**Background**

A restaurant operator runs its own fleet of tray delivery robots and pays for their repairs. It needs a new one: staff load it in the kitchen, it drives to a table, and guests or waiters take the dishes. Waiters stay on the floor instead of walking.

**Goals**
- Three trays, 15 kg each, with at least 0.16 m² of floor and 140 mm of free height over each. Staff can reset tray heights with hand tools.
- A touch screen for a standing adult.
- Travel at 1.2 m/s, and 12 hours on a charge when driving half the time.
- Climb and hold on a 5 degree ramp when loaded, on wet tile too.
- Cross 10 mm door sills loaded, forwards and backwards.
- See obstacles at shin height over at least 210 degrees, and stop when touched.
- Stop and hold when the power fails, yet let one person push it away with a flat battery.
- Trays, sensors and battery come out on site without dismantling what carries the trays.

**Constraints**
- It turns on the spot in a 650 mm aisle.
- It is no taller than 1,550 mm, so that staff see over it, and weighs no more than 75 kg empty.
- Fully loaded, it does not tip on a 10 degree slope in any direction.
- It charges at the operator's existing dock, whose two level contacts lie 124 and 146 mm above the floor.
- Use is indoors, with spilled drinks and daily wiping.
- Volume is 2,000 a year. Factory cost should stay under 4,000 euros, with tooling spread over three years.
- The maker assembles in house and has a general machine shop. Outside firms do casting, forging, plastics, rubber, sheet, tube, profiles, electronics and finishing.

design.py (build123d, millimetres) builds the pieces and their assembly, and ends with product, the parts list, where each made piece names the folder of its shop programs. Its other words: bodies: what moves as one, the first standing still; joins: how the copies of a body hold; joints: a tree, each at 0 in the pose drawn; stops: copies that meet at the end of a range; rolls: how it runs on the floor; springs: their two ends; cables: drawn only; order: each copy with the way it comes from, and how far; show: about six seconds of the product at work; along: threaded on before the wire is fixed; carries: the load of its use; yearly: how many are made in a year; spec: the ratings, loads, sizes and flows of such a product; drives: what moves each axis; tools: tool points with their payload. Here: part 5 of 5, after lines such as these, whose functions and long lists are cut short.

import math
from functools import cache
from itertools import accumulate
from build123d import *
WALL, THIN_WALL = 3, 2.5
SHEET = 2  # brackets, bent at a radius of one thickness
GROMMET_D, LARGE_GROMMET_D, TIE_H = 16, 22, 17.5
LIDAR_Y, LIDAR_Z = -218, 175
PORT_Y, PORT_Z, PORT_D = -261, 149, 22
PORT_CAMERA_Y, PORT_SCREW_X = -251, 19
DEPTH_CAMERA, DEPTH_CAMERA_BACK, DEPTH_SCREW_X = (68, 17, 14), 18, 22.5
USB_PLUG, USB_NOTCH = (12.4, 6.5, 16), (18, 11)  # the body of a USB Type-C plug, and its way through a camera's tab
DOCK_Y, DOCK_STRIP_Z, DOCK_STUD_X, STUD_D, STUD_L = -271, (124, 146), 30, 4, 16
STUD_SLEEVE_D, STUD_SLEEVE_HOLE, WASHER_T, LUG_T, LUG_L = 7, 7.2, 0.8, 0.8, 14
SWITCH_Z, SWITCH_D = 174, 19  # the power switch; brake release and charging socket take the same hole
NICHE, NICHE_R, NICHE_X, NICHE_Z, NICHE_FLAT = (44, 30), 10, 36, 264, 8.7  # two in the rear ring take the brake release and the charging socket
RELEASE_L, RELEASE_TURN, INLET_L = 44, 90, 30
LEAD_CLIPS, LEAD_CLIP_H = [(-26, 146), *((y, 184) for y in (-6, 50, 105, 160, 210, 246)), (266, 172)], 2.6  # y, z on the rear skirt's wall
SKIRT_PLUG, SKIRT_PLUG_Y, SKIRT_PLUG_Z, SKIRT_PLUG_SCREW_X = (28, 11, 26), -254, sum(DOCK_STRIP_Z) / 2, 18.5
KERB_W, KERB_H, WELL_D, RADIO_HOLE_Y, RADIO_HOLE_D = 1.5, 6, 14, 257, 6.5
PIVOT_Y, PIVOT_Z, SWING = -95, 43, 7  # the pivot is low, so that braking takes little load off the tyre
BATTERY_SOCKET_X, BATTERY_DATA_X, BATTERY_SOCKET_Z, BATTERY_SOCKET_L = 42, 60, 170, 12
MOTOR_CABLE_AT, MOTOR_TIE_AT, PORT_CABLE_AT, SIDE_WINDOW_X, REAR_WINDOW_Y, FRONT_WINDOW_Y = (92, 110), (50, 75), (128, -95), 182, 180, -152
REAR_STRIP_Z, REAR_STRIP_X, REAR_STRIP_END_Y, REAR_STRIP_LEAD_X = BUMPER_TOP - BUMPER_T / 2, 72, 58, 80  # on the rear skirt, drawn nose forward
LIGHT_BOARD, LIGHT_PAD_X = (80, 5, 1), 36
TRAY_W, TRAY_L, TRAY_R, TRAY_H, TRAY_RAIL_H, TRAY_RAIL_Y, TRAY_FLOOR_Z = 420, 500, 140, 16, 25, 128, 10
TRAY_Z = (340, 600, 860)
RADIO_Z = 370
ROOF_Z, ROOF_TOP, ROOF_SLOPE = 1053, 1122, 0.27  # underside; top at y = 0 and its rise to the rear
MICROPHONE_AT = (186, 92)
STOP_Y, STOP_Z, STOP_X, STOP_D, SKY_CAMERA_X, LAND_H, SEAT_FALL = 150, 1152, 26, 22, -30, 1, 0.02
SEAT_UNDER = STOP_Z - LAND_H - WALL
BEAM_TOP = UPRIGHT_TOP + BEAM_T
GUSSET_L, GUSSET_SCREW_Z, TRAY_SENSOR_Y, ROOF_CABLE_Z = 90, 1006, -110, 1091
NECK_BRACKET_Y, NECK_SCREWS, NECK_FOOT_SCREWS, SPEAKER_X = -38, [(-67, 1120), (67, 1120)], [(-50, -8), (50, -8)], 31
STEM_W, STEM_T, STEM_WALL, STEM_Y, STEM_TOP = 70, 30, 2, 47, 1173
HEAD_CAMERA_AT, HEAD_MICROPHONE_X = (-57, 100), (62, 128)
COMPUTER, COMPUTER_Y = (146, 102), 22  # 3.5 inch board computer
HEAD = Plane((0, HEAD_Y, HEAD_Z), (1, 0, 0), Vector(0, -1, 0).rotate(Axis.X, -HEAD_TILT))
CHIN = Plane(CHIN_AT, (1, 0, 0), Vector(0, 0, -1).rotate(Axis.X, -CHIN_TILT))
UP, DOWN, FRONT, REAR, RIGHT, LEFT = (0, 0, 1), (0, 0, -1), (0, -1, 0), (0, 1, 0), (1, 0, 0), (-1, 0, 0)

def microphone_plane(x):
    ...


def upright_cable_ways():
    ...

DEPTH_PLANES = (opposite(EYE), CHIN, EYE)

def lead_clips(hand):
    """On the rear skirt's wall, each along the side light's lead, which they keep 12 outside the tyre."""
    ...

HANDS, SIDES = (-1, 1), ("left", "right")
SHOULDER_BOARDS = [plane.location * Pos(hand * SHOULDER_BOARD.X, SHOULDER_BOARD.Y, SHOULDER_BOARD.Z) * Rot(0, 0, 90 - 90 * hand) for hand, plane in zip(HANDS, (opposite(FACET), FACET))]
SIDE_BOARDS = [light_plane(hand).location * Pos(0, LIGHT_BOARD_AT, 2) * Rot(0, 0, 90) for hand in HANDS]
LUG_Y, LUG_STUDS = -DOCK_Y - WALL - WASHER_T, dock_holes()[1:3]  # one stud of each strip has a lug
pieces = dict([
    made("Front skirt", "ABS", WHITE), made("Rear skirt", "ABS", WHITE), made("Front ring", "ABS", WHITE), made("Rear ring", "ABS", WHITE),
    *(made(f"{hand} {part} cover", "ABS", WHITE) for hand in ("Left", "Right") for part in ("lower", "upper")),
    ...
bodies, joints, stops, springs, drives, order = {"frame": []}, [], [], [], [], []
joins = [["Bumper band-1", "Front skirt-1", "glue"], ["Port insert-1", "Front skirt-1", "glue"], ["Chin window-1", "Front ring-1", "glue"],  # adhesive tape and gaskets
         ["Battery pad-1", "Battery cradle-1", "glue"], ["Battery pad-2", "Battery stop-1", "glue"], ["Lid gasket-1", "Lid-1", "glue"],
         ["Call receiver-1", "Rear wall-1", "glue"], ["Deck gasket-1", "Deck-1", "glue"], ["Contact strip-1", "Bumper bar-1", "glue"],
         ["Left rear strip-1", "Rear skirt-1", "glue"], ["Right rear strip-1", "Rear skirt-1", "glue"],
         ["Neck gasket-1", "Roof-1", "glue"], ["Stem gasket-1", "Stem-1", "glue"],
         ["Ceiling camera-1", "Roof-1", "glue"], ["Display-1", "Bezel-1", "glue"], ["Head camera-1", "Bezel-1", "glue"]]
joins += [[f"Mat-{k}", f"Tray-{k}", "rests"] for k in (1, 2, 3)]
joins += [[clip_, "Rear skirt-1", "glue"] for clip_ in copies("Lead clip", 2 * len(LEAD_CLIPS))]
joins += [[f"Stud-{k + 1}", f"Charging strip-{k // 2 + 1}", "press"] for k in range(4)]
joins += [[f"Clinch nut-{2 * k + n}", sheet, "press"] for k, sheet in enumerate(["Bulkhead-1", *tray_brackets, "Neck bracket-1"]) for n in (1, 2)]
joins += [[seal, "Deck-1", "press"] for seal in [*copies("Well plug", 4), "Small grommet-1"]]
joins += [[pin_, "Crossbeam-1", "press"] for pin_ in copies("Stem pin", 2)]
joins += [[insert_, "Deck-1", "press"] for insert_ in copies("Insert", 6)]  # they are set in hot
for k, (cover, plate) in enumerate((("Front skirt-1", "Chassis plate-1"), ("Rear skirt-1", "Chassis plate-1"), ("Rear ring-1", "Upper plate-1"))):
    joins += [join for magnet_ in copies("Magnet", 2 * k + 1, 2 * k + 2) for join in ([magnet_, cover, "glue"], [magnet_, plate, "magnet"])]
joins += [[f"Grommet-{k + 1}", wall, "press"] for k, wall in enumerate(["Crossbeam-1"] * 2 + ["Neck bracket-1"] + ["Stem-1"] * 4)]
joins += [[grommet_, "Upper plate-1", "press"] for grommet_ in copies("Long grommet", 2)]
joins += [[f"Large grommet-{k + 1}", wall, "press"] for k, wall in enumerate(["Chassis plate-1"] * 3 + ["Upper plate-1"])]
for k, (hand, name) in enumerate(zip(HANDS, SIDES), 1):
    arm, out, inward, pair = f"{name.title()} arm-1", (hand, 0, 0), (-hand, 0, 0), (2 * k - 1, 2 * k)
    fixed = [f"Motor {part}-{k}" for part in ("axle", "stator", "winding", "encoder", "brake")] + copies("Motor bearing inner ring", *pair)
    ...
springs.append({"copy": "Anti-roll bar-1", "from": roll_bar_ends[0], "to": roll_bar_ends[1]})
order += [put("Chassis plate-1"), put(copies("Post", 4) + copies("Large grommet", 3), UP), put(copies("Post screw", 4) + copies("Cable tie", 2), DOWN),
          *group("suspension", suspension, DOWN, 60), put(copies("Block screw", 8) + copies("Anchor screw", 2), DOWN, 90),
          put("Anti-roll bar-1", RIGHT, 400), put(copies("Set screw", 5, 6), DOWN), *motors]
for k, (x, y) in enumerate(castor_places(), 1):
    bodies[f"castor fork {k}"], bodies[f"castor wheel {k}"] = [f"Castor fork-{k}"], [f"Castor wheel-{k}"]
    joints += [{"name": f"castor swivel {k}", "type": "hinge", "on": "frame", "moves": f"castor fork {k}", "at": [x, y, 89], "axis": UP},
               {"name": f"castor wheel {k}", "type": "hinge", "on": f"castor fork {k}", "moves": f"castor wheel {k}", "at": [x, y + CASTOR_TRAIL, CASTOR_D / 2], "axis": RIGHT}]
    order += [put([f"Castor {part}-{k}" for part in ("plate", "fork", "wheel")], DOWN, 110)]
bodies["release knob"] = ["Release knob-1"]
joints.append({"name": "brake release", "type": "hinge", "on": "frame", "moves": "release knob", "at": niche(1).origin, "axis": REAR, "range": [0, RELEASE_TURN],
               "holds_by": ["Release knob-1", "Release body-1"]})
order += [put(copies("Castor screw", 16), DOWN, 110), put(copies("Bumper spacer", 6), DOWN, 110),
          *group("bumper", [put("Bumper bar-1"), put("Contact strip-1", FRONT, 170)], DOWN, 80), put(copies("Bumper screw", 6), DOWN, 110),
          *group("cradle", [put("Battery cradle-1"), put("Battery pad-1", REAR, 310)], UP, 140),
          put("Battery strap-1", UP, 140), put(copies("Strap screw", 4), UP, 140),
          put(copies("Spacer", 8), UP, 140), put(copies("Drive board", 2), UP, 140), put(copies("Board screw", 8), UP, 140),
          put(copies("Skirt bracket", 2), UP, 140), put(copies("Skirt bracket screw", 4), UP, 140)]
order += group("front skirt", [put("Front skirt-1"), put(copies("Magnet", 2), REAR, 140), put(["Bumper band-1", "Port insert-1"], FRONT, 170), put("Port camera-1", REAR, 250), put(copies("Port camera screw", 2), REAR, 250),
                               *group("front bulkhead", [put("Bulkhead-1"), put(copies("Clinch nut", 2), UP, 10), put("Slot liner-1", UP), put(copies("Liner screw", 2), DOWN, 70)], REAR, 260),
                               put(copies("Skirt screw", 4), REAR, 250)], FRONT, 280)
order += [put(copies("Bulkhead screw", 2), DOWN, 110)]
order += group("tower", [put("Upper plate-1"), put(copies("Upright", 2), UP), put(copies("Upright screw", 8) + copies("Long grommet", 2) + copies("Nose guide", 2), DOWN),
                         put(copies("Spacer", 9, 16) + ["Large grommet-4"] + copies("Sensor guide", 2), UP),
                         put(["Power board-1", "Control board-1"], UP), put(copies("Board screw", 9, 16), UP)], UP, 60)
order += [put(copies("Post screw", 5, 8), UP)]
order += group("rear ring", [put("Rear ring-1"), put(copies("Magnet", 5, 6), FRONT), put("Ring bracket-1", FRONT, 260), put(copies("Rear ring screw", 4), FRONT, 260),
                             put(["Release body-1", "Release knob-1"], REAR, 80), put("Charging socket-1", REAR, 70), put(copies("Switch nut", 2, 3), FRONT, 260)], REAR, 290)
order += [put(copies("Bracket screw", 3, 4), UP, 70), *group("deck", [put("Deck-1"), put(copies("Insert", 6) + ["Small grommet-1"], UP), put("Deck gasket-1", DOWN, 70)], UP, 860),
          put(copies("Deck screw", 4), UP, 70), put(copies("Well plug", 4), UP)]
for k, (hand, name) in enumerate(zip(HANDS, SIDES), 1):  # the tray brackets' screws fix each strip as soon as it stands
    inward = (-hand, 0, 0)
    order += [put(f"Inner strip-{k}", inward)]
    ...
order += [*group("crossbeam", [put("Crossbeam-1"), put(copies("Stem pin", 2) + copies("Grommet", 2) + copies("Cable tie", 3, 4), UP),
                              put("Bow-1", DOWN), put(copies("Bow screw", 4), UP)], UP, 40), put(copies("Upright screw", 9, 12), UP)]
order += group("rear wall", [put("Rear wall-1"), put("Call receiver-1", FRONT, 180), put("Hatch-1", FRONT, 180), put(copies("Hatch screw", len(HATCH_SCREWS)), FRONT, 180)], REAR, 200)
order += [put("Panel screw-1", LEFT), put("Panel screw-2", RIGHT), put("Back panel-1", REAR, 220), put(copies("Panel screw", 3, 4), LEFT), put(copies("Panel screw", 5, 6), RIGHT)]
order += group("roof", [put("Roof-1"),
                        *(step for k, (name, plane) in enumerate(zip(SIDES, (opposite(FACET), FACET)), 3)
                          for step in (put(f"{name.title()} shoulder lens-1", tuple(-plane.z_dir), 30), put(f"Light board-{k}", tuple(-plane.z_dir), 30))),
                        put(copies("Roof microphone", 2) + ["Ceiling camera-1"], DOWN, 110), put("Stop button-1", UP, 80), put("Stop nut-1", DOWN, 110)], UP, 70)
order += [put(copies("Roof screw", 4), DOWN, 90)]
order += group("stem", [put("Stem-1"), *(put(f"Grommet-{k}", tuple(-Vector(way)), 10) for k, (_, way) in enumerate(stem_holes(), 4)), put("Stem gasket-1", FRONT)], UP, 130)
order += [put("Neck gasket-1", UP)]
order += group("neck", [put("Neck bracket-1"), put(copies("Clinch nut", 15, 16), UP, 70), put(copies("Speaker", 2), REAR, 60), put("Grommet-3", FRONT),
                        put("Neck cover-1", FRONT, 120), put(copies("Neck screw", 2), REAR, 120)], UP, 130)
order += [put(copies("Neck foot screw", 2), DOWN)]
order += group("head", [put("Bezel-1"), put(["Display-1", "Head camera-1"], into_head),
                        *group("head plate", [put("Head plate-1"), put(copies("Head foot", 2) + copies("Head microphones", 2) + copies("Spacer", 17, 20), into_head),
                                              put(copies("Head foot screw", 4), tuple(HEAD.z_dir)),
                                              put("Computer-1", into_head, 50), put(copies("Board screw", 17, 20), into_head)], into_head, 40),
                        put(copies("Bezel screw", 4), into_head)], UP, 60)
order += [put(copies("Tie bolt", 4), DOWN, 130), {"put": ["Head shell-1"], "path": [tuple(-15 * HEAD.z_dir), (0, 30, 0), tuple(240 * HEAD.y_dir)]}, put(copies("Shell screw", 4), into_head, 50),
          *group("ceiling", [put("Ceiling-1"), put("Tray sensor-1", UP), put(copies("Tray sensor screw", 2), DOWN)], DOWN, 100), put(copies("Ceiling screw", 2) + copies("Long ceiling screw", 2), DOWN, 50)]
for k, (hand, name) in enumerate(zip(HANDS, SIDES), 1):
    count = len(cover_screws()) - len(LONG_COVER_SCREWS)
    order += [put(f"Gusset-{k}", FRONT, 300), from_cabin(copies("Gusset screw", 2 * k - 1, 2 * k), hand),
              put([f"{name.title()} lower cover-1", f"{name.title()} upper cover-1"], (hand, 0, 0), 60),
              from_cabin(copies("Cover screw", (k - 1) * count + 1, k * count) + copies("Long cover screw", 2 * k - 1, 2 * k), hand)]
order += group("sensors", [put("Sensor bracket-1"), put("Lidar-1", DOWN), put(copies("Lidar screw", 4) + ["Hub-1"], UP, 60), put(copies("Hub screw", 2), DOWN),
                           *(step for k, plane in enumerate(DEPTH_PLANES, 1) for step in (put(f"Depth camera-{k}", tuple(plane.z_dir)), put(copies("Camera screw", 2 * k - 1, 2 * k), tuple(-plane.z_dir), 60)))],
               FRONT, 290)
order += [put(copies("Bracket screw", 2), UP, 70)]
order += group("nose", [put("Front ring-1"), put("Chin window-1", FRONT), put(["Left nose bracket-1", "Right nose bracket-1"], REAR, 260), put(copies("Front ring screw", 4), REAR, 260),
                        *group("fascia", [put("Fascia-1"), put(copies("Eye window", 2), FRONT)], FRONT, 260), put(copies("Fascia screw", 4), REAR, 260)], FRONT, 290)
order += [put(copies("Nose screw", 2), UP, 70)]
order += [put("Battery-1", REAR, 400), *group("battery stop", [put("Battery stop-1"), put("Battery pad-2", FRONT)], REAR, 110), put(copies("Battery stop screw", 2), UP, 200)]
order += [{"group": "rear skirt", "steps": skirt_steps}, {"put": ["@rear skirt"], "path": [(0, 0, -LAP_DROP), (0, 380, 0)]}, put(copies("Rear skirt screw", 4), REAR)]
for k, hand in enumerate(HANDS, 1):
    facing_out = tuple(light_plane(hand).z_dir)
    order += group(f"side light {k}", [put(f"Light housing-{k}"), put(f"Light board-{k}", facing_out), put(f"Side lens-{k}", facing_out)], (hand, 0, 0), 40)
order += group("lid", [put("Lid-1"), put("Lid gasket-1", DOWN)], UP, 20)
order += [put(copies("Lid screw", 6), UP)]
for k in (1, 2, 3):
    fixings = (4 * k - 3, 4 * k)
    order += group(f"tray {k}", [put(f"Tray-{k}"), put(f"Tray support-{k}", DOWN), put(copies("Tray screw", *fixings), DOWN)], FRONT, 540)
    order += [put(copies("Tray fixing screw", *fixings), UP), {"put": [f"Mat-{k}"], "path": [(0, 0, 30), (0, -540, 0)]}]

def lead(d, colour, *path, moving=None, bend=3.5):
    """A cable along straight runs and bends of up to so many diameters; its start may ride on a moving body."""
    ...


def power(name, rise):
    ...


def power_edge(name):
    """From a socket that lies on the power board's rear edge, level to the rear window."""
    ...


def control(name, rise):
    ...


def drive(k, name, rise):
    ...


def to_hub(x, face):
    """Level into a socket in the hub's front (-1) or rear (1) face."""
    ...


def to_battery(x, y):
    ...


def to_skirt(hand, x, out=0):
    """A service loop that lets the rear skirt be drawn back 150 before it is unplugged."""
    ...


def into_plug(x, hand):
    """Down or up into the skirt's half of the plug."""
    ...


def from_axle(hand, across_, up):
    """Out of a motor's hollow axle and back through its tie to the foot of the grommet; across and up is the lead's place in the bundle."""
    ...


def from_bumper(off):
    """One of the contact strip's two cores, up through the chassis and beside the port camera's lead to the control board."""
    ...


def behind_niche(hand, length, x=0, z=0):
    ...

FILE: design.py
def up_the_pillar(hand, y, z, shift=0, drop=0):
    """Down through the upper plate's side window, up inside the upright and in under the roof, where a tie takes its weight."""
    x = upright_cable_ways()[1][0] + shift
    return [(hand * SIDE_WINDOW_X, y, z), (hand * SIDE_WINDOW_X, y, 208), (hand * x, y, 208), (hand * x, y, BEAM_TOP + TIE_H - drop)]


def in_head(x, y, z=-30):
    return HEAD.from_local_coords((x, y, z))


def to_computer(x, y, z, socket_x):
    """Up the stem and out over the head's feet to its own socket along the computer's lower edge."""
    edge = COMPUTER_Y - COMPUTER[1] / 2
    return [(x, y, z), (x, y, STEM_TOP + 9), *([in_head(x, edge - 23, -34)] if socket_x != x else []), in_head(socket_x, edge - 14), in_head(socket_x, edge)]


#   25.2 V, 25 A: battery -> power board (25 A fuse). The dock's strips and the charging socket each reach the battery through a 10 A fuse and a diode of their own,
#     so each is dead until it is used; the controller reads their voltage, and the pack's current, charge and temperature over CAN.
#   25.2 V, 2 x 13 A at most: power board -> drive relay -> drive boards -> hub motors (three phases, 10 A rated and 20 A for 3 s).
#     The lead beside them in the axle serves encoder, Hall sensors and brake; the third is the Bowden wire of the brake's hand release.
#   Stop button, first contact, in series with the release knob's: feeds the relay's coil, and charges the drives' capacitors through a 55 ohm PTC thermistor, which
#     limits itself to under 1 W on a short. The controller closes the relay only when it reads them full on the rest contact, which also shows a welded relay,
#     and after a stop only when the restart is confirmed on the screen.
#   Stop button, second contact: needed for the enable of both bridges, which stay off until their own microcontroller arms them, and for the controller's brake switch.
#     That lifts both brakes with 25.2 V, 2 x 0.33 A for a second and a half, and holds them off with 12 V, 2 x 0.15 A.
#     Springs apply the brakes at a stop, at switch-off and if the battery cuts out. The release knob lifts them without any supply, and stays, for pushing by hand.
#   25.2 V, 0.2 A: power switch -> safety leads -> each drive board's own converter, so that encoders and CAN live through a stop.
#   The frame is tied to the battery's minus at one screw of the power board.
#   12 V, 3 A: power board, behind the power switch -> left upright -> computer -> display; the computer feeds the head and roof cameras, microphones and speakers.
#   5 V, 3 A: power board -> control board -> lidar, call receiver, four light boards (each behind a 0.2 A resettable fuse) and the hub, which feeds three depth cameras and the port camera.
#   Contact strips -> control board, which stops the drives when one closes or when an end resistor is lost.
#   Skirt plug, eight ways: two each for dock and power switch, one for each side light, one for the return that the lights share with the rear strips,
#     and one for those strips' signal, which takes the second core of the right light's lead.
#   CAN: control board -> battery and each drive board, whose fourth core tells it left from right.
#   Right upright -> computer: the hub's shielded USB 3 lead, and a serial lead from the control board.
#   Draw: 41 W standing (its converters give 90%), 79 W driving (34 of them the motors and 4 the brakes), 60 W when it drives half the time; 90% of the pack's 1,260 Wh then last 18.9 hours.
top_edge = COMPUTER_Y + COMPUTER[1] / 2
cables = [
    lead(7, "red", *power_edge("battery"), (-26, 214, 210), *to_battery(BATTERY_SOCKET_X, 230)),
    lead(3, "green", *control("battery", 276), (BATTERY_DATA_X, 198, 276), (BATTERY_DATA_X, 198, 225), (BATTERY_DATA_X, 214, 200), *to_battery(BATTERY_DATA_X, 214)),
    lead(6, "red", *power_edge("dock"), (-50, 220, 195), *to_skirt(-1, -7)),
    lead(5, "red", behind_niche(-1, INLET_L), behind_niche(-1, INLET_L + 24), (-52, 160, 284), *power("inlet", 284)[::-1]),
    lead(4.5, "black", *power("switch", 283), (48, 188, 283), (48, 188, 212), *to_skirt(1, 8)),
    lead(2.5, "yellow", behind_niche(1, RELEASE_L, 0, 4), behind_niche(1, RELEASE_L + 14, 0, 4), (30, 150, 285), *power("release", 285)[::-1]),

    lead(2.6, "black", (0, -DOCK_Y - 30, SWITCH_Z), (0, -DOCK_Y - 41, SWITCH_Z), (4, -DOCK_Y - 41, SWITCH_Z - 18), *into_plug(4, 1)),
    *(lead(1.5, colour, *from_bumper(off)) for off, colour in ((-0.8, "brown"), (0.8, "white"))),
    lead(5, "red", *power("control", 281), *control("power", 281)[::-1]),
    lead(5, "red", *power("head", 285), *up_the_pillar(-1, 17, 285), (-110, 17, 1093), (-70, STEM_Y, ROOF_CABLE_Z), *to_computer(-12, STEM_Y, ROOF_CABLE_Z, -12)),
    lead(4.5, "blue", *to_hub(8, 1)[::-1], (45, -30, 282), *up_the_pillar(1, 17, 282), (110, 17, 1093), (70, STEM_Y - 2, ROOF_CABLE_Z), *to_computer(12, STEM_Y - 2, ROOF_CABLE_Z, 12)),
    lead(3, "grey", *control("head", 276), *up_the_pillar(1, 22, 276, 2.5), (110, 22, 1093), (70, STEM_Y + 2.5, ROOF_CABLE_Z), *to_computer(12, STEM_Y + 2.5, ROOF_CABLE_Z, 25)),
    lead(4, "yellow", *power("stop", 278), (-40, 22, 278), *up_the_pillar(-1, 22, 278, 2.5), (-160, 22, 1093), (-150, 75, 1093), (STOP_X, STOP_Y, 1099), (STOP_X, STOP_Y, STOP_Z - 34)),
    lead(2.6, "black", *control("hub", 273), (-30, -38, 273), *to_hub(-30, 1)),
    lead(3.5, "black", (0, LIDAR_Y + 27, 224), (0, FRONT_WINDOW_Y, 224), (0, FRONT_WINDOW_Y, 272), *control("lidar", 272)[::-1]),
    lead(3.5, "black", CHIN.from_local_coords((0, 0, -DEPTH_CAMERA_BACK - USB_PLUG[2])), CHIN.from_local_coords((0, 0, -44)), (-10, -175, 268), *to_hub(-10, -1)),
    lead(3.5, "black", (0, PORT_CAMERA_Y + 4.5, PORT_Z - 5), (0, -205, PORT_Z - 5), (PORT_CABLE_AT[0], -140, PORT_Z - 5), (*PORT_CABLE_AT, PORT_Z - 5), (*PORT_CABLE_AT, 268),
         (70, -46, 268), *to_hub(32, 1)),
    lead(2.5, "grey", (0, RADIO_HOLE_Y, RADIO_Z - 20), (0, RADIO_HOLE_Y, 272), (0, 208, 272), (-108, 200, 272), (-108, 26, 272), *control("radio", 272)[::-1]),
    lead(3, "black", (0, TRAY_SENSOR_Y, ROOF_Z + SHEET + 9), (0, TRAY_SENSOR_Y, 1076), (0, -70, ROOF_CABLE_Z + 2), (0, -10, ROOF_CABLE_Z + 2), (0, 15, 1110), *to_computer(0, 44, 1110, 0)),
    lead(3, "black", (SKY_CAMERA_X, STOP_Y, SEAT_UNDER - 10), (SKY_CAMERA_X, STOP_Y, 1112), (0, 90, 1098), *to_computer(0, 51, 1098, -25)),
    lead(1, "black", in_head(0, 90, -7.5), in_head(0, 90), in_head(0, top_edge)),
    lead(2, "black", in_head(HEAD_CAMERA_AT[0], 96, -7), in_head(HEAD_CAMERA_AT[0] + 6, 86, -18), in_head(-40, 86), in_head(-40, top_edge)),
    *(lead(2.6, colour, (x + hand * LUG_L, LUG_Y - 2.2, z), (-hand * 4, LUG_Y - 2.2, SKIRT_PLUG_Z + hand * 2), (-hand * 4, -SKIRT_PLUG_Y, SKIRT_PLUG_Z + hand * 2))
      for (x, z), hand, colour in zip(LUG_STUDS, HANDS, ("black", "red"))),
]
for k, (hand, name) in enumerate(zip(HANDS, SIDES)):
    eye, wire = DEPTH_PLANES[2 * k], from_axle(hand, 1.55, -2.45)
    shoulder = [(SHOULDER_BOARDS[k] * Pos(LIGHT_PAD_X, hand * up, z)).position for up, z in ((0, 0), (0, -11), (26, -11))]
    side_light = [(SIDE_BOARDS[k] * Pos(LIGHT_PAD_X, 0, z)).position for z in (0, -5)]
    microphone = [microphone_plane(hand * MICROPHONE_AT[0]).from_local_coords((0, 0, z)) for z in (-WALL - 4, -28)]
    edge = power_edge(f"{name} drive")
    cables += [
        lead(6, "red", *edge, (edge[1][0], REAR_WINDOW_Y - 2, 204), *drive(k, "supply", 204)),
        lead(3.5, "yellow", *power(f"{name} safety", 280 - 8 * k), (hand * 63, 164, 280 - 8 * k), (hand * 63, 164, 216), *drive(k, "safety", 216)),
        lead(3, "green", *control(f"{name} drive", 270), (hand * 92, 60, 270), (hand * 92, 150, 270), (hand * 64, 176, 270), (hand * 64, 176, 226), *drive(k, "bus", 226)),
        *(lead(d, colour, *run, (*run[-1][:2], rise), *drive(k, plug_, rise), moving=f"{name} arm")
          for d, colour, run, plug_, rise in ((5.5, "orange", from_axle(hand, 0, 1.6), "motor", 160), (3, "black", from_axle(hand, -1.55, -2.45), "encoder", 142))),
        lead(3, "grey", *wire, (*wire[-1][:2], 211), *((NICHE_X + hand * 3, y, 211) for y in (130, 178)), behind_niche(1, RELEASE_L + 27, hand * 3, -2), behind_niche(1, RELEASE_L, hand * 3, -2),
             moving=f"{name} arm", bend=9),
        lead(3.5, "black", eye.from_local_coords((0, 0, -DEPTH_CAMERA_BACK - USB_PLUG[2])), eye.from_local_coords((0, 0, -48)), *to_hub(hand * 32, -1)),
        lead(3, "white", *control(f"{name} shoulder", 270), *up_the_pillar(hand, 22.5, 270, -2, 3.5), (hand * 160, 22.5, 1090), (hand * 176, -45, 1086), *shoulder[::-1]),
        lead(1.6, "white", *side_light, *(plane.from_local_coords((u, 0, LEAD_CLIP_H)) for plane in lead_clips(hand) for u in (-7, 7)),
             (hand * 48, 252, 156), *into_plug(hand * 11, 1)),
        lead(1.6, "black", (hand * REAR_STRIP_LEAD_X, 271, REAR_STRIP_Z), (hand * REAR_STRIP_LEAD_X, 258, REAR_STRIP_Z), (hand * 8, 254, 92), *into_plug(hand * 8, -1)),
        lead(1.6, "white", *control(f"{name} side light", 265), (hand * 86, 0, 265), (hand * 86, 146, 265), (hand * 56, 184, 265), (hand * 56, 184, 220), *to_skirt(hand, hand * 2, 6)),
        *(lead(1.5, colour, (hand * (SPEAKER_X + k), NECK_BRACKET_Y + SHEET + 18, 1120), (hand * (SPEAKER_X + k), -4, 1120), (hand * (3.8 + k), 16, 1113),
               *to_computer(hand * (3.8 + k), 43, 1113, hand * (35 + k))) for k, colour in ((-0.8, "red"), (0.8, "black"))),
        lead(2, "grey", *microphone, (hand * 4, 84, 1098), *to_computer(hand * 4, 52, 1098, hand * 43)),
        *(lead(2, colour, in_head(hand * (62 + off), -101, -20), in_head(hand * (62 + off), -85, -20), in_head(hand * (51 + off), -50), in_head(hand * (51 + off), top_edge - COMPUTER[1]))
          for off, colour in ((-1.2, "red"), (1.2, "grey"))),  # supply pair and signal pair
    ]


def sprung(angle):
    return {f"{name} suspension": angle for name in SIDES}


def swivelled(angle):
    return {f"castor swivel {k}": angle for k in (1, 2, 3, 4)}


product = {
    "name": "Restaurant tray delivery robot",
    "yearly": 2000,
    "pieces": pieces,
    "bodies": bodies,
    "joins": joins,
    "joints": joints,
    "stops": stops,
    "springs": springs,
    "drives": drives,
    "rolls": {"along": FRONT, "wheels": [["left wheel", "Motor tyre-1"], ["right wheel", "Motor tyre-2"], *([f"castor wheel {k}", f"Castor wheel-{k}"] for k in (1, 2, 3, 4))]},
    "tools": [{"on": f"Tray-{k}", "at": [0, 0, z + TRAY_FLOOR_Z], "payload_kg": 15} for k, z in enumerate(TRAY_Z, 1)],
    "carries": [{"on": [f"Mat-{k}"], "newtons": 150} for k in (1, 2, 3)],
    "cables": cables,
    "order": order,
    "show": [{"move": {"roll": 450}, "seconds": 1}, {"move": {"roll": 520, **sprung(SWING)}, "seconds": 0.3}, {"move": {"roll": 590, **sprung(0)}, "seconds": 0.3},
             {"move": {"roll": 1000}, "seconds": 1}, {"light": True, "seconds": 1}, {"move": {"roll": 930, **swivelled(180)}, "seconds": 0.6}, {"move": {"roll": 0}, "seconds": 1.8}],
    "spec": {"size": [525, 558, 1375], "grams": 65000, "volts": 25.2, "watts": 60, "run_hours": 12},
}
